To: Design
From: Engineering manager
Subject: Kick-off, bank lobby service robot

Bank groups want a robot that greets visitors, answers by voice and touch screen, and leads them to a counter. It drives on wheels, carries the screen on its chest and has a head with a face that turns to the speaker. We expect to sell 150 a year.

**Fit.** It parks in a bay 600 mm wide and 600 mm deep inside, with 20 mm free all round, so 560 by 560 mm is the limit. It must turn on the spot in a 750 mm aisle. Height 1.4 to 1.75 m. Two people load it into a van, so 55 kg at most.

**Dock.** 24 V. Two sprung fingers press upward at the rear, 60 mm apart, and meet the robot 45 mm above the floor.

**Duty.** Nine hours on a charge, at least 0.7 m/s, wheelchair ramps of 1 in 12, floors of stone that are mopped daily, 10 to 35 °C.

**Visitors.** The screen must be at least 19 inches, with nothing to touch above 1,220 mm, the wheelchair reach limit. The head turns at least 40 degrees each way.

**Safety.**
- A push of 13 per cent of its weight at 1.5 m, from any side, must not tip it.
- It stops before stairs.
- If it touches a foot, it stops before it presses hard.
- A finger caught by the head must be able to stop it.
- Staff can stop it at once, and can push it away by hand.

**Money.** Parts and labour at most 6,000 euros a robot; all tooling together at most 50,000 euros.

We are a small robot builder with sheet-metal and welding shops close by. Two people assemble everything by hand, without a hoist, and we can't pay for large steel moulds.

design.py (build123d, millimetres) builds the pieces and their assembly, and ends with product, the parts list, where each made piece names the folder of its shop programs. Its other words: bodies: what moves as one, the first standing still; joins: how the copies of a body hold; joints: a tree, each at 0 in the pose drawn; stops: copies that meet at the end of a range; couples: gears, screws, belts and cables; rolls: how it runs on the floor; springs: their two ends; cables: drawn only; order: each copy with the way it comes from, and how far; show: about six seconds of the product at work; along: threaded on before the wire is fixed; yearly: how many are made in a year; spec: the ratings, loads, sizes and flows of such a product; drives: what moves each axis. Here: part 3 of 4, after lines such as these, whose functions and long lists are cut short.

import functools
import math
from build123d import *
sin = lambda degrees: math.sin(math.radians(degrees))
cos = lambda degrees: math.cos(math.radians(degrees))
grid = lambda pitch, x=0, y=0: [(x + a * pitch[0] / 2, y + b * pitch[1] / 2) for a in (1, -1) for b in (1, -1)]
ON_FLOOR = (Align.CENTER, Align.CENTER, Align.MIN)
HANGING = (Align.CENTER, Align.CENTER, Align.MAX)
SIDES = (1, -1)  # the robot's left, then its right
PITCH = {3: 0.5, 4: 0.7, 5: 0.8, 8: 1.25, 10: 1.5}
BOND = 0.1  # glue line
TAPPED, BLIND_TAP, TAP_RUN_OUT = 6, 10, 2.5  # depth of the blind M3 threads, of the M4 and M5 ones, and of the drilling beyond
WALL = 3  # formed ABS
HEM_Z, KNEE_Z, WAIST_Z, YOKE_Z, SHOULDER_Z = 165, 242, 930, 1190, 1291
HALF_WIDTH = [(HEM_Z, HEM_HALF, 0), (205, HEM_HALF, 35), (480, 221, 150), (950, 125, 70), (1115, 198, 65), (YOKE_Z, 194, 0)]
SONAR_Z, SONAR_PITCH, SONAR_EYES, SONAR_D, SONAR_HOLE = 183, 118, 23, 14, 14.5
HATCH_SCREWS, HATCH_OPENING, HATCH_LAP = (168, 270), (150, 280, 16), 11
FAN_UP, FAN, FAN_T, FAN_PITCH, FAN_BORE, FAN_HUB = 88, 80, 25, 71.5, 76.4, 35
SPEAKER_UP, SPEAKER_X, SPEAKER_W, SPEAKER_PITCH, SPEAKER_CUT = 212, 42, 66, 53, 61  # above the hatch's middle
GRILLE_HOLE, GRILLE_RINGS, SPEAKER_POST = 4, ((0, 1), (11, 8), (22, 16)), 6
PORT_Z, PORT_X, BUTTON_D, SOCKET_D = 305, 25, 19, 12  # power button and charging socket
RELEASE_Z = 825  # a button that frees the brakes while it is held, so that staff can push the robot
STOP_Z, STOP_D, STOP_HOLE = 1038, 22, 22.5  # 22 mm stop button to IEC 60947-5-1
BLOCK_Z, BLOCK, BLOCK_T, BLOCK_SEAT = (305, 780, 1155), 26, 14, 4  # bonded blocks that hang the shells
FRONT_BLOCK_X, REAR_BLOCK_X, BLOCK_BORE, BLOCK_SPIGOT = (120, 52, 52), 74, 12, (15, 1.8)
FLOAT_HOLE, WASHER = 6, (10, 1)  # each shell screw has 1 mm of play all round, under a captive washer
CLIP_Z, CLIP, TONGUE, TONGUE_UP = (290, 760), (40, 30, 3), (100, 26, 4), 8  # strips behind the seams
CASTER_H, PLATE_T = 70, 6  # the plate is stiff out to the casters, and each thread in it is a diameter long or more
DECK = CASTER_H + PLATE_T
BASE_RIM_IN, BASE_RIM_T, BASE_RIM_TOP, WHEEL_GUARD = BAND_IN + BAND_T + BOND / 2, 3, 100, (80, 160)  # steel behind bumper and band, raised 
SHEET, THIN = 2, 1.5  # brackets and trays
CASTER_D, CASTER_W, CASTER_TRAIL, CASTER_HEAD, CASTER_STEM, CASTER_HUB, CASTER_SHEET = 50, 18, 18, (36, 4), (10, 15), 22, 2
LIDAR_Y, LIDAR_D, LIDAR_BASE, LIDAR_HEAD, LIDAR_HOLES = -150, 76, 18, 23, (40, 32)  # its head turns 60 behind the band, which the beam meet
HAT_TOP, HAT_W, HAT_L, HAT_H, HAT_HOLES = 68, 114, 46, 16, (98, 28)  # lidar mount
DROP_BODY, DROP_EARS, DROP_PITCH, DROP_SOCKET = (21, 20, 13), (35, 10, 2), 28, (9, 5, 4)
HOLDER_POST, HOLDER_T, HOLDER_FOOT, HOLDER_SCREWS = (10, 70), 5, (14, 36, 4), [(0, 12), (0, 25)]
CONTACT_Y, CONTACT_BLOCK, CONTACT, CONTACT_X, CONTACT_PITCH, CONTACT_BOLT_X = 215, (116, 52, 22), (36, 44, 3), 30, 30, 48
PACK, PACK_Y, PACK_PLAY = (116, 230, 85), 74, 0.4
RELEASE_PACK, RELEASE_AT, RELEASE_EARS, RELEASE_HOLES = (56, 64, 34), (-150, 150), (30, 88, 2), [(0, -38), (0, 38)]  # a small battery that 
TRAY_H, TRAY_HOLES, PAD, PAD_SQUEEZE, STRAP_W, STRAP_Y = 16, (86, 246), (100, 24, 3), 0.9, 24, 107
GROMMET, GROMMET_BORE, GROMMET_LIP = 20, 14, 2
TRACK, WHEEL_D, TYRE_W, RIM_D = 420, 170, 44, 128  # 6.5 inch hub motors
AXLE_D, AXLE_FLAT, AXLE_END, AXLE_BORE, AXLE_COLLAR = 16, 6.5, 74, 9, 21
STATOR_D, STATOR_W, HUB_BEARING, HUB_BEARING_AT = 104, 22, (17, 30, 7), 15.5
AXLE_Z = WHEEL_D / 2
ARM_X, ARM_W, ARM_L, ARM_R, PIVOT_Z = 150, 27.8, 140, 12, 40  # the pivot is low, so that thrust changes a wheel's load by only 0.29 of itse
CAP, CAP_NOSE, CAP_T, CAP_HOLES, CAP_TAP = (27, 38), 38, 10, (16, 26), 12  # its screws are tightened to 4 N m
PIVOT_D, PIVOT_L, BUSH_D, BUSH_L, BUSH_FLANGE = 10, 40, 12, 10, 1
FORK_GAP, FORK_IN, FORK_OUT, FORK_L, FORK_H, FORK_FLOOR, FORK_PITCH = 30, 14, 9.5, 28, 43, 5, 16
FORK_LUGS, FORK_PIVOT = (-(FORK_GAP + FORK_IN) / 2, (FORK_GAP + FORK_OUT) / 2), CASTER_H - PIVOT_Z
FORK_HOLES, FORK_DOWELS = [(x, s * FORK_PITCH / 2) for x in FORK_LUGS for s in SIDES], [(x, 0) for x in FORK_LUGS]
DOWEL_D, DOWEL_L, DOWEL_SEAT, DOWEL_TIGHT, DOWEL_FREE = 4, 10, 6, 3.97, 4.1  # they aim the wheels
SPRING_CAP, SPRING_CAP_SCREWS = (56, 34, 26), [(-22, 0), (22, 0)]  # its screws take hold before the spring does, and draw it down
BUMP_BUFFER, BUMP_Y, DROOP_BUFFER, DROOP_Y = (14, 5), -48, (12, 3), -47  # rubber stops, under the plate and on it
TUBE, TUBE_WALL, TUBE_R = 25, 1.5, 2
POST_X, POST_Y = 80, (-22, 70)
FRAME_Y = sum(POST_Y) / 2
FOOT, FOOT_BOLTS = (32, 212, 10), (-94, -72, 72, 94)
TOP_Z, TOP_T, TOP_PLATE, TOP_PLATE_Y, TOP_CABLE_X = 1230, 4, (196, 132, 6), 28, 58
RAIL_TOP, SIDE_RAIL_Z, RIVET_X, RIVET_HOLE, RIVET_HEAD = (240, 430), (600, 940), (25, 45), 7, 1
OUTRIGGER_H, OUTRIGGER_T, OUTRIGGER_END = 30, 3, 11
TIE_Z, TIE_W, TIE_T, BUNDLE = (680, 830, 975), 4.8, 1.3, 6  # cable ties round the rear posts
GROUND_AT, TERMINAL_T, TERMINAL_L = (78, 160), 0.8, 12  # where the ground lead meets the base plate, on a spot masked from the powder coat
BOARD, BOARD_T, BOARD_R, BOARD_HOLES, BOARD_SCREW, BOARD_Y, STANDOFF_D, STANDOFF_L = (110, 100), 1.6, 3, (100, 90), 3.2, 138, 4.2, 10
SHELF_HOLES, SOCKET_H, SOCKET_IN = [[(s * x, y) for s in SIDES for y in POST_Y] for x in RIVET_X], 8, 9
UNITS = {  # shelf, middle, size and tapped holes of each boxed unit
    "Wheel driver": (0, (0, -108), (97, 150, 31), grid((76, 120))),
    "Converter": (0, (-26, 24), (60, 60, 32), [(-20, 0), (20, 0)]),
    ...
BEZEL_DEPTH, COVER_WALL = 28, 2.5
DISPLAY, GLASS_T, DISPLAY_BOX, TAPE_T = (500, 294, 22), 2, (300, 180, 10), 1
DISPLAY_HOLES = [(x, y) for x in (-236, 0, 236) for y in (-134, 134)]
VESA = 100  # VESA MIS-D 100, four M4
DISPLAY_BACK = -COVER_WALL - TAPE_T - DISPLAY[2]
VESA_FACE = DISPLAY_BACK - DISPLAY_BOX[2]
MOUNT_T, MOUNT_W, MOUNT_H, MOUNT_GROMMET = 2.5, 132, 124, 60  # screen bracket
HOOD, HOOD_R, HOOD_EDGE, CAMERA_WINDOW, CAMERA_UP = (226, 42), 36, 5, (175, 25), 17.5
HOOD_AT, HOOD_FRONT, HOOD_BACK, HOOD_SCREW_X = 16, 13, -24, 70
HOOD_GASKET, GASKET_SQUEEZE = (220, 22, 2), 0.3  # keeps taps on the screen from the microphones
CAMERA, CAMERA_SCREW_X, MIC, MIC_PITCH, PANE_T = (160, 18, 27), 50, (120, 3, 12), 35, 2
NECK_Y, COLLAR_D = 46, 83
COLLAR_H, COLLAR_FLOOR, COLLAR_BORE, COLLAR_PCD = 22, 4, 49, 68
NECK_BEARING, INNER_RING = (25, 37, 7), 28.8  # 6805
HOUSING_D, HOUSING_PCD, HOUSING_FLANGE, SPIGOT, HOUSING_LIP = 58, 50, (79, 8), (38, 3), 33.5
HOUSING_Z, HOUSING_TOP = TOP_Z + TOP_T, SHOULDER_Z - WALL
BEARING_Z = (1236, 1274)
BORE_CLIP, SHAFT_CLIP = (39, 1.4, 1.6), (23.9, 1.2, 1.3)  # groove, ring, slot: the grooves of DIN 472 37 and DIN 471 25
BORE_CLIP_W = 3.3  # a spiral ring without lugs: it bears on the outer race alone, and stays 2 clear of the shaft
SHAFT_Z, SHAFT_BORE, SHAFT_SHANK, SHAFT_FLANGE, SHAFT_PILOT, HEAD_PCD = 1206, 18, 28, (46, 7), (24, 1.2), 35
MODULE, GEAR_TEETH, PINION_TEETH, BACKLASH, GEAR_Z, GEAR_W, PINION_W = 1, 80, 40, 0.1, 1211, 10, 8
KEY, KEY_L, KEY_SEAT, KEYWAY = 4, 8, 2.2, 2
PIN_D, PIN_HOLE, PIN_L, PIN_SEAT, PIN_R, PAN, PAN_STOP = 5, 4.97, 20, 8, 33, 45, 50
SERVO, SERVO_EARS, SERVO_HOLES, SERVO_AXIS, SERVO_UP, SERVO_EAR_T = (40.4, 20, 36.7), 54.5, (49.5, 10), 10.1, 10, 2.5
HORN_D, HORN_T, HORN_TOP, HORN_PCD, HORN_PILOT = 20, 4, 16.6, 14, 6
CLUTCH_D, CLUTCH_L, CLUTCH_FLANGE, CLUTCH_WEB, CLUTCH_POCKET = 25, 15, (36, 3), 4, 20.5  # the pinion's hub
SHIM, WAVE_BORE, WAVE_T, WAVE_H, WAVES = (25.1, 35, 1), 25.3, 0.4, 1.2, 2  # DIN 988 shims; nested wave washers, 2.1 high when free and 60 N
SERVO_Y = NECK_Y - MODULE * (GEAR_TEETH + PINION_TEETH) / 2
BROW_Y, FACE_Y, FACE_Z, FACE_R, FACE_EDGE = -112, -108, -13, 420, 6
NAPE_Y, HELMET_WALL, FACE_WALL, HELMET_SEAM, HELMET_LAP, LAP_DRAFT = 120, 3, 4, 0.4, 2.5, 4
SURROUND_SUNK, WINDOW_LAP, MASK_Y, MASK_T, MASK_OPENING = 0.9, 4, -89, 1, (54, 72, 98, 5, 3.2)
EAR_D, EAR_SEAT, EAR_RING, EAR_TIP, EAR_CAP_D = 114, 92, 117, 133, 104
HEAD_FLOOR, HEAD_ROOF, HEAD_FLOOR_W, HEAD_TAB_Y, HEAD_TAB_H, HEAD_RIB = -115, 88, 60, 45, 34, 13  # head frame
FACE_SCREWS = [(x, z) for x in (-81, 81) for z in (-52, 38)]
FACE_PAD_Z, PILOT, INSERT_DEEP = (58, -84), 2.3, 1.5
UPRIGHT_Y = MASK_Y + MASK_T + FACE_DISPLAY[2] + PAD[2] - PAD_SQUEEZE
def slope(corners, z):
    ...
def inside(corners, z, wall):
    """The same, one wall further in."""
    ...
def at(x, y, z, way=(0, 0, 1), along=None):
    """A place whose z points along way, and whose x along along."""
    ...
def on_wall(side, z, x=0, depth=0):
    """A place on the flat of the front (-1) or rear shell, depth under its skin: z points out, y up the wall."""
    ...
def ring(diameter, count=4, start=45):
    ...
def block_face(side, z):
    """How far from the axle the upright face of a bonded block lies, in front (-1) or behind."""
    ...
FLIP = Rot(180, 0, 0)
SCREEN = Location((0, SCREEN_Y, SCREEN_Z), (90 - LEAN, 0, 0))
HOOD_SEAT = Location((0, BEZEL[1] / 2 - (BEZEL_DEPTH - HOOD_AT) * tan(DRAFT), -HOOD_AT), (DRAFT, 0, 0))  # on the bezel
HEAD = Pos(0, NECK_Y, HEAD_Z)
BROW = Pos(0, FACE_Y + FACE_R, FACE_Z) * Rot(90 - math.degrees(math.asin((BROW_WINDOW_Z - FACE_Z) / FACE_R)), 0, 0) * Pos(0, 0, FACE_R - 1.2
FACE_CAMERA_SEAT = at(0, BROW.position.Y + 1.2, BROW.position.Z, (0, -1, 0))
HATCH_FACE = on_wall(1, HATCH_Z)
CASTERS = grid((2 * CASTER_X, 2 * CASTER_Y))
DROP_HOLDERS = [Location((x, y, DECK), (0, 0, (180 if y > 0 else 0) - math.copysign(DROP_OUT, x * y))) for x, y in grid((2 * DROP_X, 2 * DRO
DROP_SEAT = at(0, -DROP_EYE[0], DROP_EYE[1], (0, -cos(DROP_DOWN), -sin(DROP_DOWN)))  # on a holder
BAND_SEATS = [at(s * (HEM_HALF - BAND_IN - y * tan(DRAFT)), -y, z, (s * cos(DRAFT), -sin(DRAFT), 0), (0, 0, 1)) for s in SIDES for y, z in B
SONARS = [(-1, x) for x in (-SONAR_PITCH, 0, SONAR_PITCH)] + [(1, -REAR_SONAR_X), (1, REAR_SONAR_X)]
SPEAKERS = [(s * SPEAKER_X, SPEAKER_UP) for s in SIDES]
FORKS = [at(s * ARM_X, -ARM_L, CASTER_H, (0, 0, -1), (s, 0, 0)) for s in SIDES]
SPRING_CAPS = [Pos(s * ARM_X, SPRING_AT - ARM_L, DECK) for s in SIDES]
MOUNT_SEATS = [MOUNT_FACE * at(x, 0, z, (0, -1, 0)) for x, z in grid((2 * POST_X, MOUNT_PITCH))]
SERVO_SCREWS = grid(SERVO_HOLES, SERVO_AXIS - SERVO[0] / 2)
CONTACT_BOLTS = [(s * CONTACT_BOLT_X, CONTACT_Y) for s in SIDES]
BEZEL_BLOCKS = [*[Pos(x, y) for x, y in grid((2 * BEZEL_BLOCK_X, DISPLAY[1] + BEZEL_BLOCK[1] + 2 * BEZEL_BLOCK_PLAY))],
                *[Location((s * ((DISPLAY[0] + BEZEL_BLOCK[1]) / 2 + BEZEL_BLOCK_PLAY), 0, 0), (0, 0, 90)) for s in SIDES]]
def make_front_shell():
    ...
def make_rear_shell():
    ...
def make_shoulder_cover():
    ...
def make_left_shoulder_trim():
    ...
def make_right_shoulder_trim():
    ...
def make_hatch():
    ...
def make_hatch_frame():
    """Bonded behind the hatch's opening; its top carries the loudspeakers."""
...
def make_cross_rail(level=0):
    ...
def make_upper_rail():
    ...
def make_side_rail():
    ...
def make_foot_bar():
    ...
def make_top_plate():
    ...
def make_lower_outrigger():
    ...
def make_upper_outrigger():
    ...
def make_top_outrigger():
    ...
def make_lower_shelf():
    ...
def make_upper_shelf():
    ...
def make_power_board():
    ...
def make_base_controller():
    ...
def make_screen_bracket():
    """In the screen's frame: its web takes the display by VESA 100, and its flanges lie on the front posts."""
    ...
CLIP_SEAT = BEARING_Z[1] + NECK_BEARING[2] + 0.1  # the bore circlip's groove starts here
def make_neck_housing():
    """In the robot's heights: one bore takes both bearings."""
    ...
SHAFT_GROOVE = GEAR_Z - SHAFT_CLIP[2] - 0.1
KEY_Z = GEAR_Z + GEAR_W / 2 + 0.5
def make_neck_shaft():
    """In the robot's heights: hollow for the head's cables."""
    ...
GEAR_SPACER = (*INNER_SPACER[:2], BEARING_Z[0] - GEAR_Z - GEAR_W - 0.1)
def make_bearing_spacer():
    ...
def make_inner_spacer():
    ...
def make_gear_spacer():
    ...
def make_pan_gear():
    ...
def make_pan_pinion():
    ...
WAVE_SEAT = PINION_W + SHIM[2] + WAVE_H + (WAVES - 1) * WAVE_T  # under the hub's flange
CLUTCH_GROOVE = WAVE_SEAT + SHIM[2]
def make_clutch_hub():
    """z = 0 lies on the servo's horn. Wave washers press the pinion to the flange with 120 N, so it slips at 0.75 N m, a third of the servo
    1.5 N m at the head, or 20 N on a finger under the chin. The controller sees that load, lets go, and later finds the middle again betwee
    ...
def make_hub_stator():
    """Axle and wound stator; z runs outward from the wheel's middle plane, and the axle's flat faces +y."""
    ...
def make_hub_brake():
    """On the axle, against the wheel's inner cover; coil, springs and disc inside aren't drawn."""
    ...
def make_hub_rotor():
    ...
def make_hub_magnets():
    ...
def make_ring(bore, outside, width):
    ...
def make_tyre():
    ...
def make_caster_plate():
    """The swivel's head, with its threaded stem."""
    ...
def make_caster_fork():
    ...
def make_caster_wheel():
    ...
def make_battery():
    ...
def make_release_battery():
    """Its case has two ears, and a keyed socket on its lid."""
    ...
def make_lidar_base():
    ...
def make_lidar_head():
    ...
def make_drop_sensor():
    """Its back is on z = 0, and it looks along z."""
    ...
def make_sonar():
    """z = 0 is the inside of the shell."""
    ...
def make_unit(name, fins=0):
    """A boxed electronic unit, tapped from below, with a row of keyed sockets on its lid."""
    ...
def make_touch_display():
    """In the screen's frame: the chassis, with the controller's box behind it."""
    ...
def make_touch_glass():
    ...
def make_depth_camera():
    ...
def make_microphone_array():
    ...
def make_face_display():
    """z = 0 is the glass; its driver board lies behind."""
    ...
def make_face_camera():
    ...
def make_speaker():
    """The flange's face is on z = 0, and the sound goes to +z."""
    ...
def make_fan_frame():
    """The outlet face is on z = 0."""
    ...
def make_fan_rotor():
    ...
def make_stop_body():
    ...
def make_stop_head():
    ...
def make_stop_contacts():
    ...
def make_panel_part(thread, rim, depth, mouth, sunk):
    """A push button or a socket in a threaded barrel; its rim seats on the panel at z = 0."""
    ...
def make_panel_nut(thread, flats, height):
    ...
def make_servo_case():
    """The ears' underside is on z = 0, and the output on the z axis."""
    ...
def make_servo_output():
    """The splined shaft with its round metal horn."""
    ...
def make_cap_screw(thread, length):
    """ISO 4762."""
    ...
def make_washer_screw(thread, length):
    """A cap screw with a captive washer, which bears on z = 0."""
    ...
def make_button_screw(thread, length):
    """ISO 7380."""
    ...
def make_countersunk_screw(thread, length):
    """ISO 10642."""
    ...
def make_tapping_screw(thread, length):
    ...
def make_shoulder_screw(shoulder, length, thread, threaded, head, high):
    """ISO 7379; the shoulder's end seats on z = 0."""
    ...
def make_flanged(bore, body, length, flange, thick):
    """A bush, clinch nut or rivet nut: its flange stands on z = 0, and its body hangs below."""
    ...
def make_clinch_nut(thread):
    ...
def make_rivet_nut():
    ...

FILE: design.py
def make_insert(thread, length):
    with BuildPart() as insert:
        Cylinder(thread / 2 + 0.5, length, align=HANGING)
        Hole(thread / 2)
    return insert.part


def make_buffer(diameter, height):
    """A self-adhesive rubber foot; it hangs from z = 0."""
    with BuildPart() as buffer:
        Cone(0.42 * diameter, diameter / 2, height, align=HANGING)
    return buffer.part


def make_pin(diameter, length):
    with BuildPart() as pin:
        Cylinder(diameter / 2, length, align=ON_FLOOR)
        chamfer(pin.edges().filter_by(GeomType.CIRCLE), diameter / 10)
    return pin.part


def make_caster_nut():
    """ISO 4032 M10."""
    return make_panel_nut(CASTER_STEM[0], 16, 8.4)


def make_key():
    with BuildPart() as key:
        with BuildSketch():
            SlotOverall(KEY_L, KEY)
        extrude(amount=KEY)
    return key.part


def make_circlip(groove, thick, width, lug):
    """DIN 471, in its groove."""
    with BuildPart() as clip:
        with BuildSketch():
            Circle(groove / 2 + width)
            Circle(groove / 2, mode=Mode.SUBTRACT)
            with PolarLocations(groove / 2 + lug / 2, 2, start_angle=-106, angular_range=64):
                Circle(lug / 2 - 0.1)
                Circle(1, mode=Mode.SUBTRACT)
            Rectangle(3, groove, align=(Align.CENTER, Align.MAX), mode=Mode.SUBTRACT)
        extrude(amount=thick)
    return clip.part


def make_wave_washer():
    """Three waves, at its working height."""
    rise = (WAVE_H - WAVE_T) / 2
    wave = lambda d: Edge.make_spline([(d / 2 * cos(a), d / 2 * sin(a), rise + rise * cos(3 * a)) for a in range(0, 360, 10)], periodic=True)
    with BuildPart() as washer:
        extrude(Face.make_surface_from_curves(wave(WAVE_BORE), wave(SHIM[1])), WAVE_T, dir=(0, 0, 1))
    return washer.part


def make_grommet(hole, bore, panel):
    with BuildPart() as grommet:
        Cylinder(hole / 2, panel, align=HANGING)
        Cylinder(hole / 2 + 2, GROMMET_LIP, align=ON_FLOOR)
        with Locations((0, 0, -panel)):
            Cone(hole / 2 - 0.5, hole / 2 + 0.8, 1.5 * GROMMET_LIP, align=HANGING)  # the lip that is pushed through
        Hole(bore / 2)
    return grommet.part


def make_cable_tie():
    """Drawn round a post and the cables on its -x face."""
    with BuildPart() as tie:
        with BuildSketch():
            with Locations((-BUNDLE / 2, 0)):
                RectangleRounded(TUBE + BUNDLE + 2 * TIE_T, TUBE + 2 * TIE_T, TUBE_R + TIE_T)
                RectangleRounded(TUBE + BUNDLE, TUBE, TUBE_R, mode=Mode.SUBTRACT)
        extrude(amount=TIE_W / 2, both=True)
        with Locations((TUBE / 2, 0)):
            Box(5.6, 8, 7.9, align=(Align.MIN, Align.CENTER, Align.CENTER))  # ratchet head
    return tie.part


def make_ground_terminal():
    with BuildPart() as terminal:
        with BuildSketch():
            Circle(5.6 / 2)
            Rectangle(3.4, TERMINAL_L, align=(Align.CENTER, Align.MIN))
            Circle(3.2 / 2, mode=Mode.SUBTRACT)
        extrude(amount=TERMINAL_T)
        with Locations(at(0, TERMINAL_L, 1.7, (0, 1, 0))):
            Cylinder(1.6, 5, align=HANGING)  # crimp barrel
    return terminal.part


# ---- Where the copies stand
UP, DOWN, FORE, AFT, LEFT, RIGHT = (0, 0, 1), (0, 0, -1), (0, -1, 0), (0, 1, 0), (1, 0, 0), (-1, 0, 0)
HERE = [Location()]


def on(frames, points=((0, 0),), z=0, flip=False):
    """Places at points of each frame's plane z; flipped ones look the other way."""
    return [frame * Pos(x, y, z) * (FLIP if flip else Location()) for frame in frames for x, y in points]


DECK_TOP, DECK_UNDER = [Pos(0, 0, DECK)], [Pos(0, 0, CASTER_H)]
HALVES = [Rot(0, 0, 0), Rot(0, 0, 180)]  # front, rear
ARMS = [Pos(s * ARM_X, -ARM_L, PIVOT_Z) for s in SIDES]
HUBS = [at(s * TRACK / 2, 0, AXLE_Z, (s, 0, 0)) for s in SIDES]
CAPS = on(ARMS, [(0, ARM_L)], AXLE_RISE + AXLE_FLAT)
SWIVELS = [place * Rot(0, 0, -90) for place in on(DECK_UNDER, CASTERS)]
DROP_SENSORS = [holder * DROP_SEAT for holder in DROP_HOLDERS]
LIDAR = [Pos(0, LIDAR_Y, DECK + HAT_H)]
CONTACT_FACE = [Pos(0, CONTACT_Y, CASTER_H - CONTACT_BLOCK[2])]
SHELVES = [Pos(0, 0, z + RIVET_HEAD) for z in RAIL_TOP]
BOARDS = on(SHELVES, [(0, BOARD_Y)], STANDOFF_L)
DISPLAY_SEAT = SCREEN * Pos(0, 0, DISPLAY_BACK)
HOOD_FRAME = SCREEN * HOOD_SEAT * Pos(0, TAPE_T - GASKET_SQUEEZE, 0)
HATCH_SEAT = HATCH_FACE * Pos(0, 0, -WALL - BOND)
SPEAKER_SEATS = on([HATCH_SEAT], SPEAKERS)
FAN_SEAT = on([HATCH_SEAT], [(0, FAN_UP)], flip=True)
STOP_SEAT, BUTTON_SEAT, SOCKET_SEAT = [on_wall(1, STOP_Z)], [on_wall(1, PORT_Z, PORT_X)], [on_wall(1, PORT_Z, -PORT_X)]
RELEASE_SEAT = [on_wall(1, RELEASE_Z)]
NECK = [Pos(0, NECK_Y, 0)]
SERVO_SEAT = [at(0, SERVO_Y, HOUSING_Z + SERVO_EAR_T, DOWN)]
HALF_TOOTH = Rot(0, 0, 180 / PINION_TEETH)
CLUTCH = [Pos(0, SERVO_Y, HOUSING_Z + SERVO_EAR_T - HORN_TOP) * HALF_TOOTH]
PINION = on(CLUTCH, z=-PINION_W)
EAR_SEATS = [HEAD * ear for ear in EARS]
RAILS = [[at(-CROSS_RAIL_L / 2, y, z - TUBE / 2, LEFT) for y in POST_Y] for z in RAIL_TOP]
FRONT_BLOCKS = [at(s * x, -block_face(-1, z), z, FORE) for x, z in zip(FRONT_BLOCK_X, BLOCK_Z) for s in SIDES]
REAR_BLOCKS = [at(s * REAR_BLOCK_X, block_face(1, z), z, AFT, RIGHT) for z in BLOCK_Z for s in SIDES]
TERMINALS = [on(BOARDS, grid(BOARD_HOLES), BOARD_T)[0], Pos(*GROUND_AT, DECK)]

PLACES = {
    # Chassis
    "Base plate": DECK_UNDER,
    "Deck grommet": on(DECK_TOP, [(0, CONTACT_Y)]),
    "Top grommet": [Pos(TOP_CABLE_X, FRAME_Y, HOUSING_Z)],
    "Caster plate": SWIVELS, "Caster fork": SWIVELS, "Caster wheel": SWIVELS,
    "Caster nut": on(DECK_TOP, CASTERS),
    "Pivot fork": FORKS,
    "Fork dowel": on(FORKS, FORK_DOWELS, DOWEL_SEAT - DOWEL_L),
    "Fork screw": on(FORKS, FORK_HOLES, -PLATE_T, True),
    "Pivot screw": [fork * at(-FORK_GAP / 2, 0, FORK_PIVOT, LEFT) for fork in FORKS],
    "Swing arm": ARMS,
    "Arm bush": [arm * at(s * ARM_W / 2, 0, 0, (s, 0, 0)) for arm in ARMS for s in SIDES],
    "Axle cap": CAPS,
    "Cap screw": on(CAPS, grid(CAP_HOLES), CAP_T),
    "Hub stator": HUBS, "Hub brake": HUBS, "Hub rotor": HUBS, "Hub magnets": HUBS, "Tyre": HUBS,
    "Hub bearing": [hub * Pos(0, 0, s * HUB_BEARING_AT - HUB_BEARING[2] / 2) for hub in HUBS for s in SIDES],
    "Bump buffer": on(DECK_UNDER, [(s * ARM_X, BUMP_Y) for s in SIDES]),
    "Droop buffer": on(DECK_TOP, [(s * ARM_X, DROOP_Y) for s in SIDES], flip=True),
    "Wheel spring": on(SPRING_CAPS, z=SPRING_Z - DECK),
    "Spring cap": SPRING_CAPS,
    "Spring cap screw": on(SPRING_CAPS, SPRING_CAP_SCREWS, SPRING_CAP[2]),
    # Rim, bumper and band
    "Base rim": HALVES, "Bumper": HALVES, "Band window": HALVES,
    "Band rail": [Pos(0, 0, WHEEL_GUARD[1])],
    "Band screw": [half * seat for half in HALVES for seat in BAND_SEATS],
    # Sensors and supply in the base
    "Lidar mount": on(LIDAR, z=-HAT_H),
    "Lidar mount screw": on(LIDAR, grid(HAT_HOLES), SHEET - HAT_H),
    "Lidar base": LIDAR,
    "Lidar head": on(LIDAR, z=LIDAR_BASE + 0.5),
    "Lidar screw": on(LIDAR, grid(LIDAR_HOLES), -SHEET, True),
    "Sensor holder": DROP_HOLDERS,
    "Holder screw": on(DROP_HOLDERS, HOLDER_SCREWS, HOLDER_FOOT[2]),
    "Drop sensor": DROP_SENSORS,
    "Drop sensor screw": on(DROP_SENSORS, DROP_SCREWS, DROP_EARS[2]),
    "Contact block": CONTACT_FACE,
    "Block insert": on(DECK_UNDER, CONTACT_BOLTS) + on(FRONT_BLOCKS, flip=True),
    "Contact block screw": on(DECK_TOP, CONTACT_BOLTS),
    "Charging contact": on(CONTACT_FACE, [(s * CONTACT_X, 0) for s in SIDES], flip=True),
    "Contact insert": on(CONTACT_FACE, grid((2 * CONTACT_X, CONTACT_PITCH)), flip=True),
    "Contact screw": on(CONTACT_FACE, grid((2 * CONTACT_X, CONTACT_PITCH)), -CONTACT[2], True),
    "Battery tray": on(DECK_TOP, [(0, PACK_Y)]),
    "Tray screw": on(DECK_TOP, grid(TRAY_HOLES, 0, PACK_Y), THIN),
    "Foam pad": [*on(DECK_TOP, [(0, PACK_Y + s * PACK[1] / 4) for s in SIDES], THIN), at(0, STRAP_Y, STRAP_Z, DOWN), *[HEAD * at(0, UPRIGHT_Y, z, FORE) for z in FACE_PAD_Z]],
    "Battery": [Pos(0, PACK_Y, PACK_Z)],
    "Release battery": on(DECK_TOP, [RELEASE_AT]),
    "Release battery screw": on(on(DECK_TOP, [RELEASE_AT]), RELEASE_HOLES, RELEASE_EARS[2]),
    "Battery strap": on(DECK_TOP, [(0, STRAP_Y)], FOOT[2]),

    "Strap screw": on(DECK_TOP, [(s * POST_X, STRAP_Y) for s in SIDES], FOOT[2] + THIN),
    # Frame and shelves
    "Foot bar": on(DECK_TOP, [(s * POST_X, FRAME_Y) for s in SIDES]),
    "Frame screw": on(DECK_UNDER, [(s * POST_X, FRAME_Y + y) for s in SIDES for y in FOOT_BOLTS], flip=True),
    "Front post": on(DECK_TOP, [(s * POST_X, POST_Y[0]) for s in SIDES], FOOT[2]),
    "Rear post": on(DECK_TOP, [(s * POST_X, POST_Y[1]) for s in SIDES], FOOT[2]),
    "Cross rail": RAILS[0], "Upper rail": RAILS[1],
    "Side rail": [at(s * POST_X, POST_Y[0] + TUBE / 2, z, AFT) for z in SIDE_RAIL_Z for s in SIDES],
    "Top plate": [Pos(0, 0, TOP_Z)],
    **{f"{level} outrigger": [Pos(0, 0, z) * Rot(0, turn, 0) for turn in (0, 180)] for level, z in zip(("Lower", "Upper", "Top"), BLOCK_Z)},
    "Outrigger nut": on(REAR_BLOCKS, z=-OUTRIGGER_T, flip=True),
    "Rivet nut": [place for shelf, holes in zip(SHELVES, SHELF_HOLES) for place in on([shelf], holes, -RIVET_HEAD)],
    "Lower shelf": SHELVES[:1], "Upper shelf": SHELVES[1:],
    "Shelf screw": [place for shelf, holes in zip(SHELVES, SHELF_HOLES) for place in on([shelf], holes, SHEET)],
    **{name: on([SHELVES[level]], [middle], SHEET) for name, (level, middle, _, _) in UNITS.items()},
    "Unit screw": [place for level, middle, _, holes in UNITS.values() for place in on(on([SHELVES[level]], [middle]), holes, flip=True)],
    "Board standoff": on(BOARDS, grid(BOARD_HOLES), -STANDOFF_L),
    "Power board": BOARDS[:1], "Base controller": BOARDS[1:],
    "Board screw": on(TERMINALS[:1], z=TERMINAL_T) + on(BOARDS, grid(BOARD_HOLES), BOARD_T)[1:],
    "Ground terminal": TERMINALS,
    "Ground screw": on(TERMINALS[1:], z=TERMINAL_T),
    "Cable tie": [Pos(s * POST_X, POST_Y[1], z) * half for s, half in zip(SIDES, HALVES) for z in TIE_Z],
    # Shells
    "Front shell": HERE, "Rear shell": HERE, "Shoulder cover": HERE, "Left shoulder trim": HERE, "Right shoulder trim": HERE,
    "Front block": FRONT_BLOCKS,
    "Front shell screw": on(FRONT_BLOCKS, z=-OUTRIGGER_T, flip=True),
    "Rear block": REAR_BLOCKS[:4], "Top block": REAR_BLOCKS[4:],
    "Rear shell screw": on(REAR_BLOCKS, z=BLOCK_SEAT),
    "Seam clip": [at(s * inside(HALF_WIDTH, z, WALL + BOND), 0, z, (s, 0, -slope(HALF_WIDTH, z)), (0, s, 0)) for z in CLIP_Z for s in SIDES],
    "Seam tongue": [on_wall(side, YOKE_Z + TONGUE_UP - TONGUE[1] / 2, 0, 2 * WALL + BOND) for side in (-1, 1)],
    "Sonar": [on_wall(side, SONAR_Z, x, WALL + BOND) for side, x in SONARS],
    "Hatch frame": on([HATCH_SEAT], z=-SHEET),
    "Hatch nut": on([HATCH_SEAT], grid(HATCH_SCREWS), -SHEET, True),
    "Hatch": [HATCH_SEAT],
    "Hatch screw": on([HATCH_SEAT], grid(HATCH_SCREWS), WALL),
    "Fan frame": FAN_SEAT, "Fan rotor": FAN_SEAT,
    "Fan screw": on(FAN_SEAT, grid((FAN_PITCH, FAN_PITCH)), -WALL, True),
    "Speaker standoff": on(SPEAKER_SEATS, grid((SPEAKER_PITCH, SPEAKER_PITCH)), flip=True),
    "Speaker": on(SPEAKER_SEATS, z=-SPEAKER_POST),
    "Speaker screw": on(SPEAKER_SEATS, grid((SPEAKER_PITCH, SPEAKER_PITCH)), -SPEAKER_POST - THIN, True),
    "Stop button": STOP_SEAT, "Stop button head": STOP_SEAT, "Stop button contacts": STOP_SEAT,
    "Stop button nut": on(STOP_SEAT, z=-WALL, flip=True),
    "Power button": BUTTON_SEAT,
    "Power button nut": on(BUTTON_SEAT, z=-WALL, flip=True),
    "Release button": RELEASE_SEAT,
    "Release button nut": on(RELEASE_SEAT, z=-WALL, flip=True),
    "Charging socket": SOCKET_SEAT,
    "Charging socket nut": on(SOCKET_SEAT, z=-WALL, flip=True),
    # Screen
    "Screen bracket": [SCREEN],
    "Bracket nut": on(MOUNT_SEATS, z=-RIVET_HEAD),
    "Bracket screw": on(MOUNT_SEATS, z=MOUNT_T),
    "Bracket grommet": on([SCREEN], z=VESA_FACE),
    "Display screw": on([SCREEN], grid((VESA, VESA)), VESA_FACE - MOUNT_T, True),
    "Touch display": [SCREEN],
    "Touch glass": on([SCREEN], z=-COVER_WALL - TAPE_T),
    "Display tape": on([SCREEN], z=-COVER_WALL - TAPE_T),
    "Screen bezel": [SCREEN],
    "Screen back": [DISPLAY_SEAT * FLIP],
    "Screen back screw": on([DISPLAY_SEAT], DISPLAY_HOLES, -COVER_WALL, True),
    "Bezel block": [DISPLAY_SEAT * block for block in BEZEL_BLOCKS],
    "Bezel screw": on([DISPLAY_SEAT * block for block in BEZEL_BLOCKS], z=-COVER_WALL, flip=True),
    "Camera hood": [HOOD_FRAME],
    "Hood gasket": [SCREEN * HOOD_SEAT * at(0, 0, 0, AFT)],
    "Hood screw": [SCREEN * HOOD_SEAT * at(x, -COVER_WALL, 0, FORE) for x in HOOD_SCREWS],
    "Lead duct": [SCREEN],
    "Depth camera": on([HOOD_FRAME], [(0, CAMERA_UP)], HOOD_BACK + COVER_WALL),
    "Camera screw": on([HOOD_FRAME], [(s * CAMERA_SCREW_X, CAMERA_UP) for s in SIDES], HOOD_BACK, True),
    "Microphone array": on([HOOD_FRAME], [(0, HOOD[1] - COVER_WALL - BOND - MIC[1] / 2)], (HOOD_FRONT + HOOD_BACK) / 2),
    "Camera window": on([HOOD_FRAME], [(0, CAMERA_UP)], HOOD_FRONT - PANE_T),
    # Neck
    "Neck housing": NECK, "Neck shaft": NECK,
    "Housing screw": on(NECK, ring(HOUSING_PCD), TOP_Z, True),
    "Neck bearing outer": [NECK[0] * Pos(0, 0, z) for z in BEARING_Z],
    "Neck bearing inner": [NECK[0] * Pos(0, 0, z) for z in BEARING_Z],
    "Bearing spacer": on(NECK, z=BEARING_Z[0] + NECK_BEARING[2]),
    "Inner spacer": on(NECK, z=BEARING_Z[0] + NECK_BEARING[2]),
    "Bore circlip": on(NECK, z=CLIP_SEAT),
    "Gear spacer": on(NECK, z=BEARING_Z[0] - GEAR_SPACER[2]),
    "Gear key": [at(0, NECK_Y + KEY_SEAT - NECK_BEARING[0] / 2, KEY_Z, FORE, UP)],
    "Pan gear": [Pos(0, NECK_Y, GEAR_Z) * Rot(0, 0, -90)],
    "Stop pin": on(NECK, [(0, PIN_R)], GEAR_Z + GEAR_W - PIN_SEAT),
    "Shaft circlip": on(NECK, z=SHAFT_GROOVE + SHAFT_CLIP[2] - SHAFT_CLIP[1]),
    "Pan servo": SERVO_SEAT,
    "Servo output": [SERVO_SEAT[0] * HALF_TOOTH.inverse()],
    "Servo screw": on(SERVO_SEAT, SERVO_SCREWS, flip=True),
    "Pan pinion": PINION,
    "Clutch hub": CLUTCH,
    "Clutch shim": on(PINION, z=-SHIM[2]) + on(CLUTCH, z=-CLUTCH_GROOVE),
    "Clutch wave washer": [CLUTCH[0] * Pos(0, 0, k * WAVE_T - WAVE_SEAT) for k in range(WAVES)][::-1],
    "Clutch circlip": on(CLUTCH, z=-CLUTCH_GROOVE - SHAFT_CLIP[1]),
    "Pinion screw": on(CLUTCH, ring(HORN_PCD), -CLUTCH_WEB, True),
    "Neck collar": on(NECK, z=SHOULDER_Z),
    "Collar screw": on(NECK, ring(COLLAR_PCD), SHOULDER_Z + COLLAR_FLOOR),
    # Head
    "Head frame": [HEAD], "Helmet front": [HEAD], "Helmet rear": [HEAD], "Face surround": [HEAD], "Face window": [HEAD],
    "Head frame screw": on([HEAD], ring(HEAD_PCD), HEAD_FLOOR + SHEET),
    "Nape nut": on([HEAD * seat for seat in NAPE_SEATS], z=-SHEET, flip=True),
    "Helmet screw": on([HEAD * seat for seat in NAPE_SEATS], z=HELMET_WALL),
    "Face screw": [HEAD * at(x, UPRIGHT_Y + SHEET, z, AFT) for x, z in FACE_SCREWS],
    "Face mask": [HEAD * at(0, MASK_Y + MASK_T, 0, FORE)],
    "Face display": [HEAD * at(0, MASK_Y + MASK_T, FACE_Z, FORE)],
    "Face camera": [HEAD * FACE_CAMERA_SEAT],
    "Brow window": on([HEAD * BROW], z=BOND),
    "Ear ring": EAR_SEATS,
    "Ear cap": on(EAR_SEATS, z=EAR_RING - EAR_SEAT),
}


def placed(name, piece):
    return [place * piece for place in PLACES[name]]


if __name__ == "__main__":
    assembly = Compound(children=[
        *placed("Base plate", make_base_plate()),  # Base plate
        *placed("Base rim", make_base_rim()),  # Base rim
        *placed("Band rail", make_band_rail()),  # Band rail
        *placed("Deck grommet", make_grommet(GROMMET, GROMMET_BORE, PLATE_T)),  # Deck grommet
        *placed("Top grommet", make_grommet(GROMMET, GROMMET_BORE, TOP_T)),  # Top grommet
        *placed("Caster plate", make_caster_plate()),  # Caster plate
        *placed("Caster fork", make_caster_fork()),  # Caster fork
        *placed("Caster wheel", make_caster_wheel()),  # Caster wheel
        *placed("Caster nut", make_caster_nut()),  # Caster nut
        *placed("Pivot fork", make_pivot_fork()),  # Pivot fork
        *placed("Fork dowel", make_pin(DOWEL_D, DOWEL_L)),  # Fork dowel
        *placed("Fork screw", make_cap_screw(5, 14)),  # Fork screw
        *placed("Pivot screw", make_shoulder_screw(PIVOT_D, PIVOT_L, 8, 13, 16, 7)),  # Pivot screw
        *placed("Swing arm", make_swing_arm()),  # Swing arm
        *placed("Arm bush", make_flanged(PIVOT_D, BUSH_D, BUSH_L - BUSH_FLANGE, 18, BUSH_FLANGE)),  # Arm bush
        *placed("Axle cap", make_axle_cap()),  # Axle cap
        *placed("Cap screw", make_cap_screw(5, 20)),  # Cap screw
        *placed("Hub stator", make_hub_stator()),  # Hub stator
        *placed("Hub brake", make_hub_brake()),  # Hub brake
        *placed("Hub rotor", make_hub_rotor()),  # Hub rotor
        *placed("Hub magnets", make_hub_magnets()),  # Hub magnets
        *placed("Tyre", make_tyre()),  # Tyre
        *placed("Hub bearing", make_ring(*HUB_BEARING)),  # Hub bearing
        *placed("Spring cap", make_spring_cap()),  # Spring cap
        *placed("Spring cap screw", make_cap_screw(5, 35)),  # Spring cap screw
        *placed("Bump buffer", make_buffer(*BUMP_BUFFER)),  # Bump buffer
        *placed("Droop buffer", make_buffer(*DROOP_BUFFER)),  # Droop buffer
        *placed("Wheel spring", make_wheel_spring()),  # Wheel spring
        *placed("Bumper", make_bumper()),  # Bumper
        *placed("Band window", make_band_window()),  # Band window
        *placed("Band screw", make_button_screw(4, 8)),  # Band screw
        *placed("Lidar mount", make_lidar_mount()),  # Lidar mount
        *placed("Lidar mount screw", make_button_screw(4, 6)),  # Lidar mount screw
        *placed("Lidar base", make_lidar_base()),  # Lidar base
        *placed("Lidar head", make_lidar_head()),  # Lidar head
        *placed("Lidar screw", make_button_screw(3, 6)),  # Lidar screw
        *placed("Sensor holder", make_sensor_holder()),  # Sensor holder
        *placed("Holder screw", make_button_screw(3, 8)),  # Holder screw
        *placed("Drop sensor", make_drop_sensor()),  # Drop sensor
        *placed("Drop sensor screw", make_tapping_screw(2.2, 6.5)),  # Drop sensor screw
        *placed("Contact block", make_contact_block()),  # Contact block
        *placed("Block insert", make_insert(4, 8)),  # Block insert
        *placed("Contact block screw", make_cap_screw(4, 12)),  # Contact block screw
        *placed("Charging contact", make_charging_contact()),  # Charging contact
        *placed("Contact insert", make_insert(3, 6)),  # Contact insert
        *placed("Contact screw", make_countersunk_screw(3, 8)),  # Contact screw
        *placed("Battery tray", make_battery_tray()),  # Battery tray
        *placed("Tray screw", make_button_screw(3, 6)),  # Tray screw
        *placed("Foam pad", make_foam_pad()),  # Foam pad
        *placed("Release battery", make_release_battery()),  # Release battery
        *placed("Release battery screw", make_button_screw(3, 6)),  # Release battery screw
        *placed("Battery", make_battery()),  # Battery
        *placed("Battery strap", make_battery_strap()),  # Battery strap
        *placed("Strap screw", make_button_screw(5, 8)),  # Strap screw
        *placed("Foot bar", make_foot_bar()),  # Foot bar
        *placed("Frame screw", make_cap_screw(8, 14)),  # Frame screw
        *placed("Front post", make_front_post()),  # Front post
        *placed("Rear post", make_rear_post()),  # Rear post
        *placed("Cross rail", make_cross_rail()),  # Cross rail
        *placed("Upper rail", make_upper_rail()),  # Upper rail
        *placed("Side rail", make_side_rail()),  # Side rail
        *placed("Top plate", make_top_plate()),  # Top plate
        *placed("Lower outrigger", make_lower_outrigger()),  # Lower outrigger
        *placed("Upper outrigger", make_upper_outrigger()),  # Upper outrigger
        *placed("Top outrigger", make_top_outrigger()),  # Top outrigger
        *placed("Outrigger nut", make_clinch_nut(4)),  # Outrigger nut
        *placed("Rivet nut", make_rivet_nut()),  # Rivet nut
        *placed("Lower shelf", make_lower_shelf()),  # Lower shelf
        *placed("Upper shelf", make_upper_shelf()),  # Upper shelf
        *placed("Shelf screw", make_cap_screw(5, 16)),  # Shelf screw
        *placed("Wheel driver", make_unit("Wheel driver", 10)),  # Wheel driver
        *placed("Converter", make_unit("Converter", 6)),  # Converter
        *placed("Amplifier", make_unit("Amplifier")),  # Amplifier
        *placed("Computer", make_unit("Computer", 12)),  # Computer
        *placed("Navigation unit", make_unit("Navigation unit")),  # Navigation unit
        *placed("Unit screw", make_button_screw(3, 6)),  # Unit screw
        *placed("Board standoff", make_ring(3, STANDOFF_D, STANDOFF_L)),  # Board standoff
        *placed("Power board", make_power_board()),  # Power board
        *placed("Base controller", make_base_controller()),  # Base controller
        *placed("Board screw", make_button_screw(3, 6)),  # Board screw
        *placed("Ground terminal", make_ground_terminal()),  # Ground terminal
        *placed("Ground screw", make_button_screw(3, 6)),  # Ground screw
        *placed("Cable tie", make_cable_tie()),  # Cable tie
        *placed("Front shell", make_front_shell()),  # Front shell
        *placed("Rear shell", make_rear_shell()),  # Rear shell
        *placed("Shoulder cover", make_shoulder_cover()),  # Shoulder cover
        *placed("Left shoulder trim", make_left_shoulder_trim()),  # Left shoulder trim
        *placed("Right shoulder trim", make_right_shoulder_trim()),  # Right shoulder trim
        *placed("Front block", make_front_block()),  # Front block
        *placed("Front shell screw", make_washer_screw(4, 12)),  # Front shell screw
        *placed("Rear block", make_rear_block()),  # Rear block
        *placed("Top block", make_top_block()),  # Top block
        *placed("Rear shell screw", make_washer_screw(4, 12)),  # Rear shell screw
        *placed("Seam clip", make_seam_clip()),  # Seam clip
        *placed("Seam tongue", make_seam_tongue()),  # Seam tongue
        *placed("Sonar", make_sonar()),  # Sonar
        *placed("Hatch frame", make_hatch_frame()),  # Hatch frame
        *placed("Hatch nut", make_clinch_nut(4)),  # Hatch nut
        *placed("Hatch", make_hatch()),  # Hatch
        *placed("Hatch screw", make_button_screw(4, 8)),  # Hatch screw
        *placed("Fan frame", make_fan_frame()),  # Fan frame
        *placed("Fan rotor", make_fan_rotor()),  # Fan rotor
        *placed("Fan screw", make_tapping_screw(4.8, 9.5)),  # Fan screw
        *placed("Speaker standoff", make_ring(3, STANDOFF_D, SPEAKER_POST)),  # Speaker standoff
        *placed("Speaker", make_speaker()),  # Speaker
        *placed("Speaker screw", make_button_screw(3, 6)),  # Speaker screw
        *placed("Stop button", make_stop_body()),  # Stop button
        *placed("Stop button head", make_stop_head()),  # Stop button head
        *placed("Stop button contacts", make_stop_contacts()),  # Stop button contacts
        *placed("Stop button nut", make_panel_nut(STOP_D, 26, 5)),  # Stop button nut
        *placed("Power button", make_panel_part(BUTTON_D, 22, 24, 15, 0.3)),  # Power button
        *placed("Power button nut", make_panel_nut(BUTTON_D, 22, 3)),  # Power button nut
        *placed("Release button", make_panel_part(BUTTON_D, 22, 24, 15, 0.3)),  # Release button
        *placed("Release button nut", make_panel_nut(BUTTON_D, 22, 3)),  # Release button nut
        *placed("Charging socket", make_panel_part(SOCKET_D, 14, 14, 5.7, 10)),  # Charging socket
        *placed("Charging socket nut", make_panel_nut(SOCKET_D, 14, 2)),  # Charging socket nut
        *placed("Screen bracket", make_screen_bracket()),  # Screen bracket
        *placed("Bracket nut", make_rivet_nut()),  # Bracket nut
        *placed("Bracket screw", make_cap_screw(5, 16)),  # Bracket screw
        *placed("Bracket grommet", make_grommet(MOUNT_GROMMET, MOUNT_GROMMET - 6, MOUNT_T)),  # Bracket grommet
        *placed("Display screw", make_cap_screw(4, 10)),  # Display screw
        *placed("Touch display", make_touch_display()),  # Touch display
        *placed("Touch glass", make_touch_glass()),  # Touch glass
        *placed("Display tape", make_display_tape()),  # Display tape
        *placed("Screen bezel", make_screen_bezel()),  # Screen bezel
        *placed("Screen back", make_screen_back()),  # Screen back
        *placed("Screen back screw", make_button_screw(3, 6)),  # Screen back screw
        *placed("Bezel block", make_bezel_block()),  # Bezel block
        *placed("Bezel screw", make_tapping_screw(2.9, 9.5)),  # Bezel screw
        *placed("Camera hood", make_camera_hood()),  # Camera hood
        *placed("Hood gasket", make_hood_gasket()),  # Hood gasket
        *placed("Hood screw", make_tapping_screw(2.9, 9.5)),  # Hood screw
        *placed("Lead duct", make_lead_duct()),  # Lead duct
        *placed("Depth camera", make_depth_camera()),  # Depth camera
        *placed("Camera screw", make_button_screw(3, 6)),  # Camera screw
        *placed("Microphone array", make_microphone_array()),  # Microphone array
        *placed("Camera window", make_camera_window()),  # Camera window
        *placed("Neck housing", make_neck_housing()),  # Neck housing
        *placed("Neck shaft", make_neck_shaft()),  # Neck shaft
        *placed("Housing screw", make_cap_screw(4, 12)),  # Housing screw
        *placed("Neck bearing outer", make_ring(INNER_RING + 0.1, *NECK_BEARING[1:])),  # Neck bearing outer
        *placed("Neck bearing inner", make_ring(NECK_BEARING[0], INNER_RING, NECK_BEARING[2])),  # Neck bearing inner
        *placed("Bearing spacer", make_bearing_spacer()),  # Bearing spacer
        *placed("Inner spacer", make_inner_spacer()),  # Inner spacer
        *placed("Bore circlip", make_ring(BORE_CLIP[0] - 2 * BORE_CLIP_W, *BORE_CLIP[:2])),  # Bore circlip
        *placed("Gear spacer", make_gear_spacer()),  # Gear spacer
        *placed("Gear key", make_key()),  # Gear key
        *placed("Pan gear", make_pan_gear()),  # Pan gear
        *placed("Stop pin", make_pin(PIN_D, PIN_L)),  # Stop pin
        *placed("Shaft circlip", make_circlip(*SHAFT_CLIP[:2], 3, 4.4)),  # Shaft circlip
        *placed("Pan servo", make_servo_case()),  # Pan servo
        *placed("Servo output", make_servo_output()),  # Servo output
        *placed("Servo screw", make_button_screw(3, 6)),  # Servo screw
        *placed("Pan pinion", make_pan_pinion()),  # Pan pinion
        *placed("Clutch hub", make_clutch_hub()),  # Clutch hub
        *placed("Clutch shim", make_ring(*SHIM)),  # Clutch shim
        *placed("Clutch wave washer", make_wave_washer()),  # Clutch wave washer
        *placed("Clutch circlip", make_circlip(*SHAFT_CLIP[:2], 3, 4.4)),  # Clutch circlip
        *placed("Pinion screw", make_cap_screw(3, 8)),  # Pinion screw
        *placed("Neck collar", make_neck_collar()),  # Neck collar
        *placed("Collar screw", make_cap_screw(4, 16)),  # Collar screw
        *placed("Head frame", make_head_frame()),  # Head frame
        *placed("Helmet front", make_helmet_front()),  # Helmet front
        *placed("Helmet rear", make_helmet_rear()),  # Helmet rear
        *placed("Face surround", make_face_surround()),  # Face surround
        *placed("Face window", make_face_window()),  # Face window
        *placed("Head frame screw", make_button_screw(4, 8)),  # Head frame screw
        *placed("Nape nut", make_clinch_nut(3)),  # Nape nut
        *placed("Helmet screw", make_cap_screw(3, 8)),  # Helmet screw
        *placed("Face screw", make_tapping_screw(2.9, 9.5)),  # Face screw
        *placed("Face mask", make_face_mask()),  # Face mask
        *placed("Face display", make_face_display()),  # Face display
        *placed("Face camera", make_face_camera()),  # Face camera
        *placed("Brow window", make_brow_window()),  # Brow window
        *placed("Ear ring", make_ear_ring()),  # Ear ring
        *placed("Ear cap", make_ear_cap()),  # Ear cap
    ])


# ---- The product
def copies(*names):
    """All copies of the pieces named; a name with numbers, ("Tyre", 1, 2), gives those copies."""
    listed = []
    for name in names:
        name, *numbers = [name] if isinstance(name, str) else name
        listed += [f"{name}-{k}" for k in numbers or range(1, len(PLACES[name]) + 1)]
    return listed


def share(name, k, parts):
    """The k-th of so many equal shares of a piece's copies."""
    count = len(PLACES[name]) // parts
    return (name, *range(k * count + 1, (k + 1) * count + 1))


def place_of(copy):
    name, number = copy.rsplit("-", 1)
    return PLACES[name][int(number) - 1]


def point(place, x=0, y=0, z=0):
    return [round(v, 3) for v in (place * Pos(x, y, z)).position]


def axis(place, way=UP):
    return [round(v, 6) for v in (place * Pos(*way)).position - place.position]


def joined(how, pieces, hosts):
    """Joins the pieces, in equal shares, to their hosts."""
    pieces, hosts = copies(pieces), copies(*hosts)
    return [[piece, hosts[k * len(hosts) // len(pieces)], how] for k, piece in enumerate(pieces)]


def put(way, travel, *names):
    return {"put": copies(*names), "from": list(way), "travel": travel}


def fit(travel, *names, way=UP):
    """Each copy goes in along its own axis; those that share a direction go in one step."""
    ways = {}
    for copy in copies(*names):
        ways.setdefault(tuple(axis(place_of(copy), way)), []).append(copy)
    return [{"put": listed, "from": list(direction), "travel": travel} for direction, listed in ways.items()]


def first(*names):
    return {"put": copies(*names)}


def group(name, built, **way_in):
    return [{"group": name, "steps": built}, {"put": ["@" + name], **{word.rstrip("_"): value for word, value in way_in.items()}}]


WHITE, RED = "white paint", "#c8202c paint"
MADE = {  # material and finish
    ("ABS", "white plastic"): ["Front shell", "Rear shell", "Shoulder cover", "Hatch", "Seam tongue", "Screen bezel", "Screen back", "Helmet front", "Helmet rear"],
    ("PA12", WHITE): ["Ear cap", "Neck collar", "Camera hood", "Lead duct"],
    ("PA12", RED): ["Face surround", "Ear ring", "Left shoulder trim", "Right shoulder trim"],
    ("PA12", "grey plastic"): ["Front block", "Rear block", "Top block", "Bezel block", "Seam clip", "Sensor holder", "Contact block"],
    ("acrylic", "#d8202c plastic"): ["Band window"],
    ("acrylic", "#14161a plastic"): ["Camera window", "Brow window"],
    ("acrylic", "clear"): ["Face window"],
    ("acrylic", "#4a2a26 plastic"): ["Face mask"],
    ("foam", "black foam"): ["Foam pad", "Display tape", "Hood gasket"],
    ("mild steel S235", "zinc steel"): ["Screen bracket"],
    ("structural steel S355", "zinc steel"): ["Axle cap"],
    ("mild steel S235", "dark grey paint"): ["Base plate", "Base rim", "Band rail", "Foot bar", "Front post", "Rear post", "Cross rail", "Upper rail", "Side rail", "Top plate", "Lower outrigger", "Upper outrigger", "Top outrigger"],
    ("spring steel", "blackened spring steel"): ["Wheel spring"],
    ("aluminium 5052-H32", "aluminium"): ["Lidar mount", "Battery tray", "Battery strap", "Lower shelf", "Upper shelf", "Hatch frame", "Head frame"],
    ("aluminium 6061-T6", "aluminium"): ["Pivot fork", "Swing arm", "Spring cap", "Neck housing", "Neck shaft", "Bearing spacer", "Inner spacer", "Gear spacer", "Pan gear", "Clutch hub"],
    ("acetal (POM)", "white plastic"): ["Pan pinion"],
    ("brass C260", "nickel"): ["Charging contact"],
    ("FR4", "green plastic"): ["Power board", "Base controller"],
}
STANDARD = {
    "ISO7380 M3x6": ["Lidar screw", "Tray screw", "Release battery screw", "Unit screw", "Board screw", "Ground screw", "Speaker screw", "Screen back screw", "Camera screw", "Servo screw"],
    "ISO7380 M3x8": ["Holder screw"], "ISO7380 M4x6": ["Lidar mount screw"], "ISO7380 M4x8": ["Band screw", "Hatch screw", "Head frame screw"], "ISO7380 M5x8": ["Strap screw"],
    "ISO4762 M3x8": ["Helmet screw", "Pinion screw"],
    "ISO4762 M4x10": ["Display screw"], "ISO4762 M4x12": ["Contact block screw", "Housing screw"], "ISO4762 M4x16": ["Collar screw"],
    "ISO4762 M5x14": ["Fork screw"], "ISO4762 M5x16": ["Shelf screw", "Bracket screw"], "ISO4762 M5x20": ["Cap screw"], "ISO4762 M5x35": ["Spring cap screw"], "ISO4762 M8x14": ["Frame screw"],
    "ISO10642 M3x8": ["Contact screw"], "ISO4032 M10": ["Caster nut"],
    "TAPPING 2.2x6.5": ["Drop sensor screw"], "TAPPING 2.9x9.5": ["Bezel screw", "Hood screw", "Face screw"], "TAPPING 4.8x9.5": ["Fan screw"],
    "CLINCH M3": ["Nape nut"], "CLINCH M4": ["Outrigger nut", "Hatch nut"], "FOOT 14x5": ["Bump buffer"], "FOOT 12x3": ["Droop buffer"],
    "STANDOFF M3x10": ["Board standoff"], "STANDOFF M3x6": ["Speaker standoff"], "INSERT M3x6": ["Contact insert"], "INSERT M4x8": ["Block insert"],
    "BEARING 6805": ["Neck bearing outer", "Neck bearing inner"],
}


def threads(d, holes, start, end, male=False, pitch=None):
    return [{"male": male, "d": d, "pitch": pitch or PITCH[d], "from": [x, y, start], "to": [x, y, end]} for x, y in holes]


def unit(bought, material, finish, grams, cut=()):
    return {"bought": bought, "material": material, "finish": finish, "grams": grams, **({"threads": cut} if cut else {})}


MIDDLE = [(0, 0)]
HUB_MOTOR = "6.5 inch brushless hub servo motor with solid tyre, 24 V 150 W, 5 N m, Hall sensors, 1024 line encoder and spring-applied brake 4 N m, 24 V 7 W"
CASTER = "black swivel castor on a threaded stem M10 x 15, 50 x 18 rubber, 70 high, trail 18, 40 kg"
SCANNER = "360 degree coaxial time-of-flight lidar scanner, 25 m, 5 V 2.5 W, class 1, 905 nm, with its motor and encoder"
COOLING_FAN = "fan 80 x 80 x 25, 12 V 1.5 W"
STOP_BUTTON = "latching emergency stop, 22 mm mounting, mushroom 40, two NC contacts 6 A"
POWER_BUTTON = "latching stainless power switch, M19 barrel, 24 V 5 A"
RELEASE_BUTTON = "momentary stainless push button, M19 barrel, 24 V 5 A"
DC_SOCKET = "DC charging socket for a 5.5 x 2.5 plug, M12 barrel, 30 V 5 A"
MONITOR = "21.5 inch open-frame touch display, 12 V 15 W, VESA 100, sockets for HDMI, USB B and DC"
PAN_SERVO = "standard-size serial bus servo, 270 deg, 3.2 N m at 7.4 V, run at 5 V, metal gears, potentiometer, reports position, current and temperature, with round horn"
BOUGHT = {
    "Hub stator": unit(HUB_MOTOR, "steel", "copper", 1350),
    "Hub brake": unit(HUB_MOTOR, "steel", "zinc steel", 400),
    "Hub rotor": unit(HUB_MOTOR, "aluminium", "black paint", 680),
    "Hub magnets": unit(HUB_MOTOR, "steel", "nickel", 160),
    "Hub bearing": unit(HUB_MOTOR, "steel", "bright steel", 18),
    "Tyre": unit(HUB_MOTOR, "rubber", "black rubber", 460),
    "Caster plate": unit(CASTER, "steel", "blackened steel", 44, threads(CASTER_STEM[0], MIDDLE, 0, CASTER_STEM[1], True)),
    "Caster fork": unit(CASTER, "steel", "blackened steel", 66),
    "Caster wheel": unit(CASTER, "rubber", "black rubber", 30),

    "Pivot screw": unit("shoulder screw 10 x 40, M8, ISO 7379, 12.9, with a locking nylon patch", "alloy steel", "blackened steel", 39, threads(8, MIDDLE, 0, -13, True)),
    "Fork dowel": unit("hardened dowel pin 4 m6 x 10, steel, ISO 8734", "hardened steel, 60 HRC", "ground steel", 1),
    "Bumper": unit("pressure-sensitive safety edge to ISO 13856-2, hollow EPDM 21 x 30 x 960, self-adhesive, two-core lead, 8k2 end resistor", "rubber EPDM", "black rubber", 310),
    **{f"{side} shell screw": unit("socket cap screw M4 x 12 with a captive 10 mm washer and a locking nylon patch", "alloy steel", "blackened steel", 2.6, threads(4, MIDDLE, 0, WASHER[1] - 12, True))
       for side in ("Front", "Rear")},
    "Arm bush": unit("flanged plain bush 10 x 12 x 10, flange 18, plastic", "filled pa6 with solid lubricant", "dark grey plastic", 0.7),
    **dict.fromkeys(("Rivet nut", "Bracket nut"), unit("blind rivet nut M5, flat head, sheet 0.5-3, steel", "zinc steel", "zinc steel", 2, threads(5, MIDDLE, -6.5, -12))),
    "Deck grommet": unit("push-in rubber grommet for a 20 mm hole, 20 x 14, 6 mm panel", "rubber", "black rubber", 2.8),
    "Top grommet": unit("push-in rubber grommet for a 20 mm hole, 20 x 14, 4 mm panel", "rubber", "black rubber", 2.4),
    "Bracket grommet": unit("push-in rubber grommet for a 60 mm hole, 60 x 54, 2.5 mm panel", "rubber", "black rubber", 6),
    "Cable tie": unit("nylon tie strap 4.8 x 200, 220 N, closed round a 25 mm square post", "PA6", "natural white nylon", 1.5),
    "Ground terminal": unit("crimp ring terminal for M3, 1.5 mm2, tinned copper", "copper", "nickel", 0.5),
    "Stop pin": unit("hardened dowel pin 5 m6 x 20, steel, ISO 8734", "hardened steel, 60 HRC", "ground steel", 3.1),
    "Bore circlip": unit("two-turn spiral bore circlip without lugs, 37 x 1.4, wall 3.3, for the DIN 472 groove 39 x 1.6", "spring steel", "blackened spring steel", 4),
    **dict.fromkeys(("Shaft circlip", "Clutch circlip"), unit("shaft circlip DIN 471 25 x 1.2, groove 23.9 x 1.3", "spring steel", "blackened spring steel", 1.8)),
    "Clutch shim": unit("shim ring 25 x 35 x 1, steel, DIN 988", "steel strip, cold rolled", "steel", 3.7),
    "Clutch wave washer": {**unit("wave spring washer 25 x 35 x 0.4, for 25 mm shaft, 60 N", "spring steel", "bright steel", 1.4), "flexible": True},
    "Gear key": unit("parallel key DIN6885 A 4 x 4 x 8, steel C45", "steel C45", "bright steel", 0.9),
    "Battery": unit("lithium-ion battery pack 24 V 30 Ah, 42 cells 21700, with protection board and thermistor", "PVC", "blue plastic", 4200),
    "Release battery": unit("lithium-ion battery 24 V 0.8 Ah, seven cells 14500, with protection board, in a case with two ears", "ABS", "black plastic", 180),
    "Lidar base": unit(SCANNER, "ABS", "black plastic", 110, threads(3, grid(LIDAR_HOLES), 0, TAPPED)),
    "Lidar head": unit(SCANNER, "ABS", "black plastic", 80),
    "Drop sensor": unit("time-of-flight distance sensor, 0.2 to 8 m, 850 nm, 250 Hz, 5 V 0.35 W, with a switching output that is high while it sees the floor", "ABS", "black plastic", 5),
    "Sonar": unit("ultrasonic distance sensor, sender and receiver, 40 kHz, 5 V", "ABS", "black plastic", 12),
    **{name: unit(bought, "aluminium", "black anodised aluminium", grams, threads(3, UNITS[name][3], 0, TAPPED)) for name, bought, grams in (
        ("Wheel driver", "two-channel hub servo driver, 24 V, 15 A a channel, CAN", 430),
        ("Converter", "DC-DC converter, 24 V to 12 V 8 A, potted", 190),
        ("Amplifier", "stereo amplifier module, 12 V, 2 x 5 W", 60),
        ("Computer", "fanless box computer, 12 V 15 W, two HDMI, four USB, Ethernet, Wi-Fi", 620),
        ("Navigation unit", "lidar navigation module, 12 V 4 W, with gyro, Ethernet and serial port", 160))},
    "Fan frame": unit(COOLING_FAN, "PBT", "black plastic", 44),
    "Fan rotor": unit(COOLING_FAN, "PBT", "black plastic", 30),
    "Speaker": unit("2.5 inch loudspeaker with front gasket, 4 ohm 5 W", "steel", "black paint", 138),
    "Stop button": unit(STOP_BUTTON, "PA6", "yellow plastic", 12, threads(STOP_D, MIDDLE, 0, -13, True, 1.5)),
    "Stop button head": unit(STOP_BUTTON, "PA6", "red plastic", 14),
    "Stop button contacts": unit(STOP_BUTTON, "PA6", "black plastic", 30),
    "Stop button nut": unit(STOP_BUTTON, "PA6", "black plastic", 2, threads(STOP_D, MIDDLE, 0, 5, pitch=1.5)),
    "Power button": unit(POWER_BUTTON, "stainless steel 304", "stainless steel", 20, threads(BUTTON_D, MIDDLE, 0, -12, True, 1)),
    "Power button nut": unit(POWER_BUTTON, "brass", "nickel", 3, threads(BUTTON_D, MIDDLE, 0, 3, pitch=1)),
    "Release button": unit(RELEASE_BUTTON, "stainless steel 304", "stainless steel", 20, threads(BUTTON_D, MIDDLE, 0, -12, True, 1)),
    "Release button nut": unit(RELEASE_BUTTON, "brass", "nickel", 3, threads(BUTTON_D, MIDDLE, 0, 3, pitch=1)),
    "Charging socket": unit(DC_SOCKET, "brass", "nickel", 6, threads(SOCKET_D, MIDDLE, 0, -9, True, 1)),
    "Charging socket nut": unit(DC_SOCKET, "brass", "nickel", 1, threads(SOCKET_D, MIDDLE, 0, 2, pitch=1)),
    "Touch display": unit(MONITOR, "steel", "zinc steel", 2700, threads(3, DISPLAY_HOLES, DISPLAY_BACK, DISPLAY_BACK + TAPPED) + threads(4, grid((VESA, VESA)), VESA_FACE, VESA_FACE + BLIND_TAP)),
    "Touch glass": unit(MONITOR, "glass", "#9fd4d8 plastic", 730),
    "Depth camera": unit("structured-light depth and colour camera, USB, 5 V 2.4 W", "ABS", "black plastic", 120, threads(3, [(s * CAMERA_SCREW_X, 0) for s in SIDES], 0, TAPPED)),
    "Microphone array": unit("linear array of four microphones, USB, 5 V", "FR4", "green plastic", 9),
    "Face display": unit("8 inch LCD display with driver board, micro HDMI and JST PH sockets, 12 V 3 W", "glass", "#f3d9d2 plastic", 210),
    "Face camera": unit("camera module, 2 megapixel, USB on a four-pin JST SH socket, 5 V", "FR4", "black plastic", 4),
    "Pan servo": unit(PAN_SERVO, "PA6", "black plastic", 57),
    "Servo output": unit(PAN_SERVO, "aluminium", "aluminium", 8, threads(3, ring(HORN_PCD), HORN_TOP, HORN_TOP - HORN_T)),
}

SIDE_NAMES = ("left", "right")
CASTER_NAMES = ("rear left", "front left", "rear right", "front right")
hub_motor = lambda k: [share(name, k, 2) for name in ("Hub rotor", "Hub magnets", "Hub bearing", "Tyre")]
HEAD_PIECES = ["Head frame", "Helmet front", "Helmet rear", "Face surround", "Face window", "Head frame screw", "Nape nut", "Helmet screw", "Face screw",
               "Face mask", "Face display", "Face camera", "Brow window", "Ear ring", "Ear cap", ("Foam pad", 4, 5)]
BODIES = {
    "base": ["Base plate-1"],
    **{f"{side} arm": copies(*[share(name, k, 2) for name in ("Swing arm", "Arm bush", "Axle cap", "Cap screw", "Hub stator", "Hub brake")]) for k, side in enumerate(SIDE_NAMES)},
    **{f"{side} wheel": copies(*hub_motor(k)) for k, side in enumerate(SIDE_NAMES)},
    **{f"{corner} caster": [f"Caster fork-{k + 1}"] for k, corner in enumerate(CASTER_NAMES)},
    **{f"{corner} caster wheel": [f"Caster wheel-{k + 1}"] for k, corner in enumerate(CASTER_NAMES)},
    "lidar head": ["Lidar head-1"],
    "head": copies("Neck shaft", "Neck bearing inner", "Inner spacer", "Gear spacer", "Gear key", "Pan gear", "Stop pin", "Shaft circlip", *HEAD_PIECES),
    "pinion": copies("Servo output", "Pan pinion", "Clutch hub", "Clutch shim", "Clutch wave washer", "Clutch circlip", "Pinion screw"),
}


def hinge(name, on_body, moves, place, way=UP, **more):
    return {"name": name, "type": "hinge", "on": on_body, "moves": moves, "at": point(place), "axis": axis(place, way), **more}
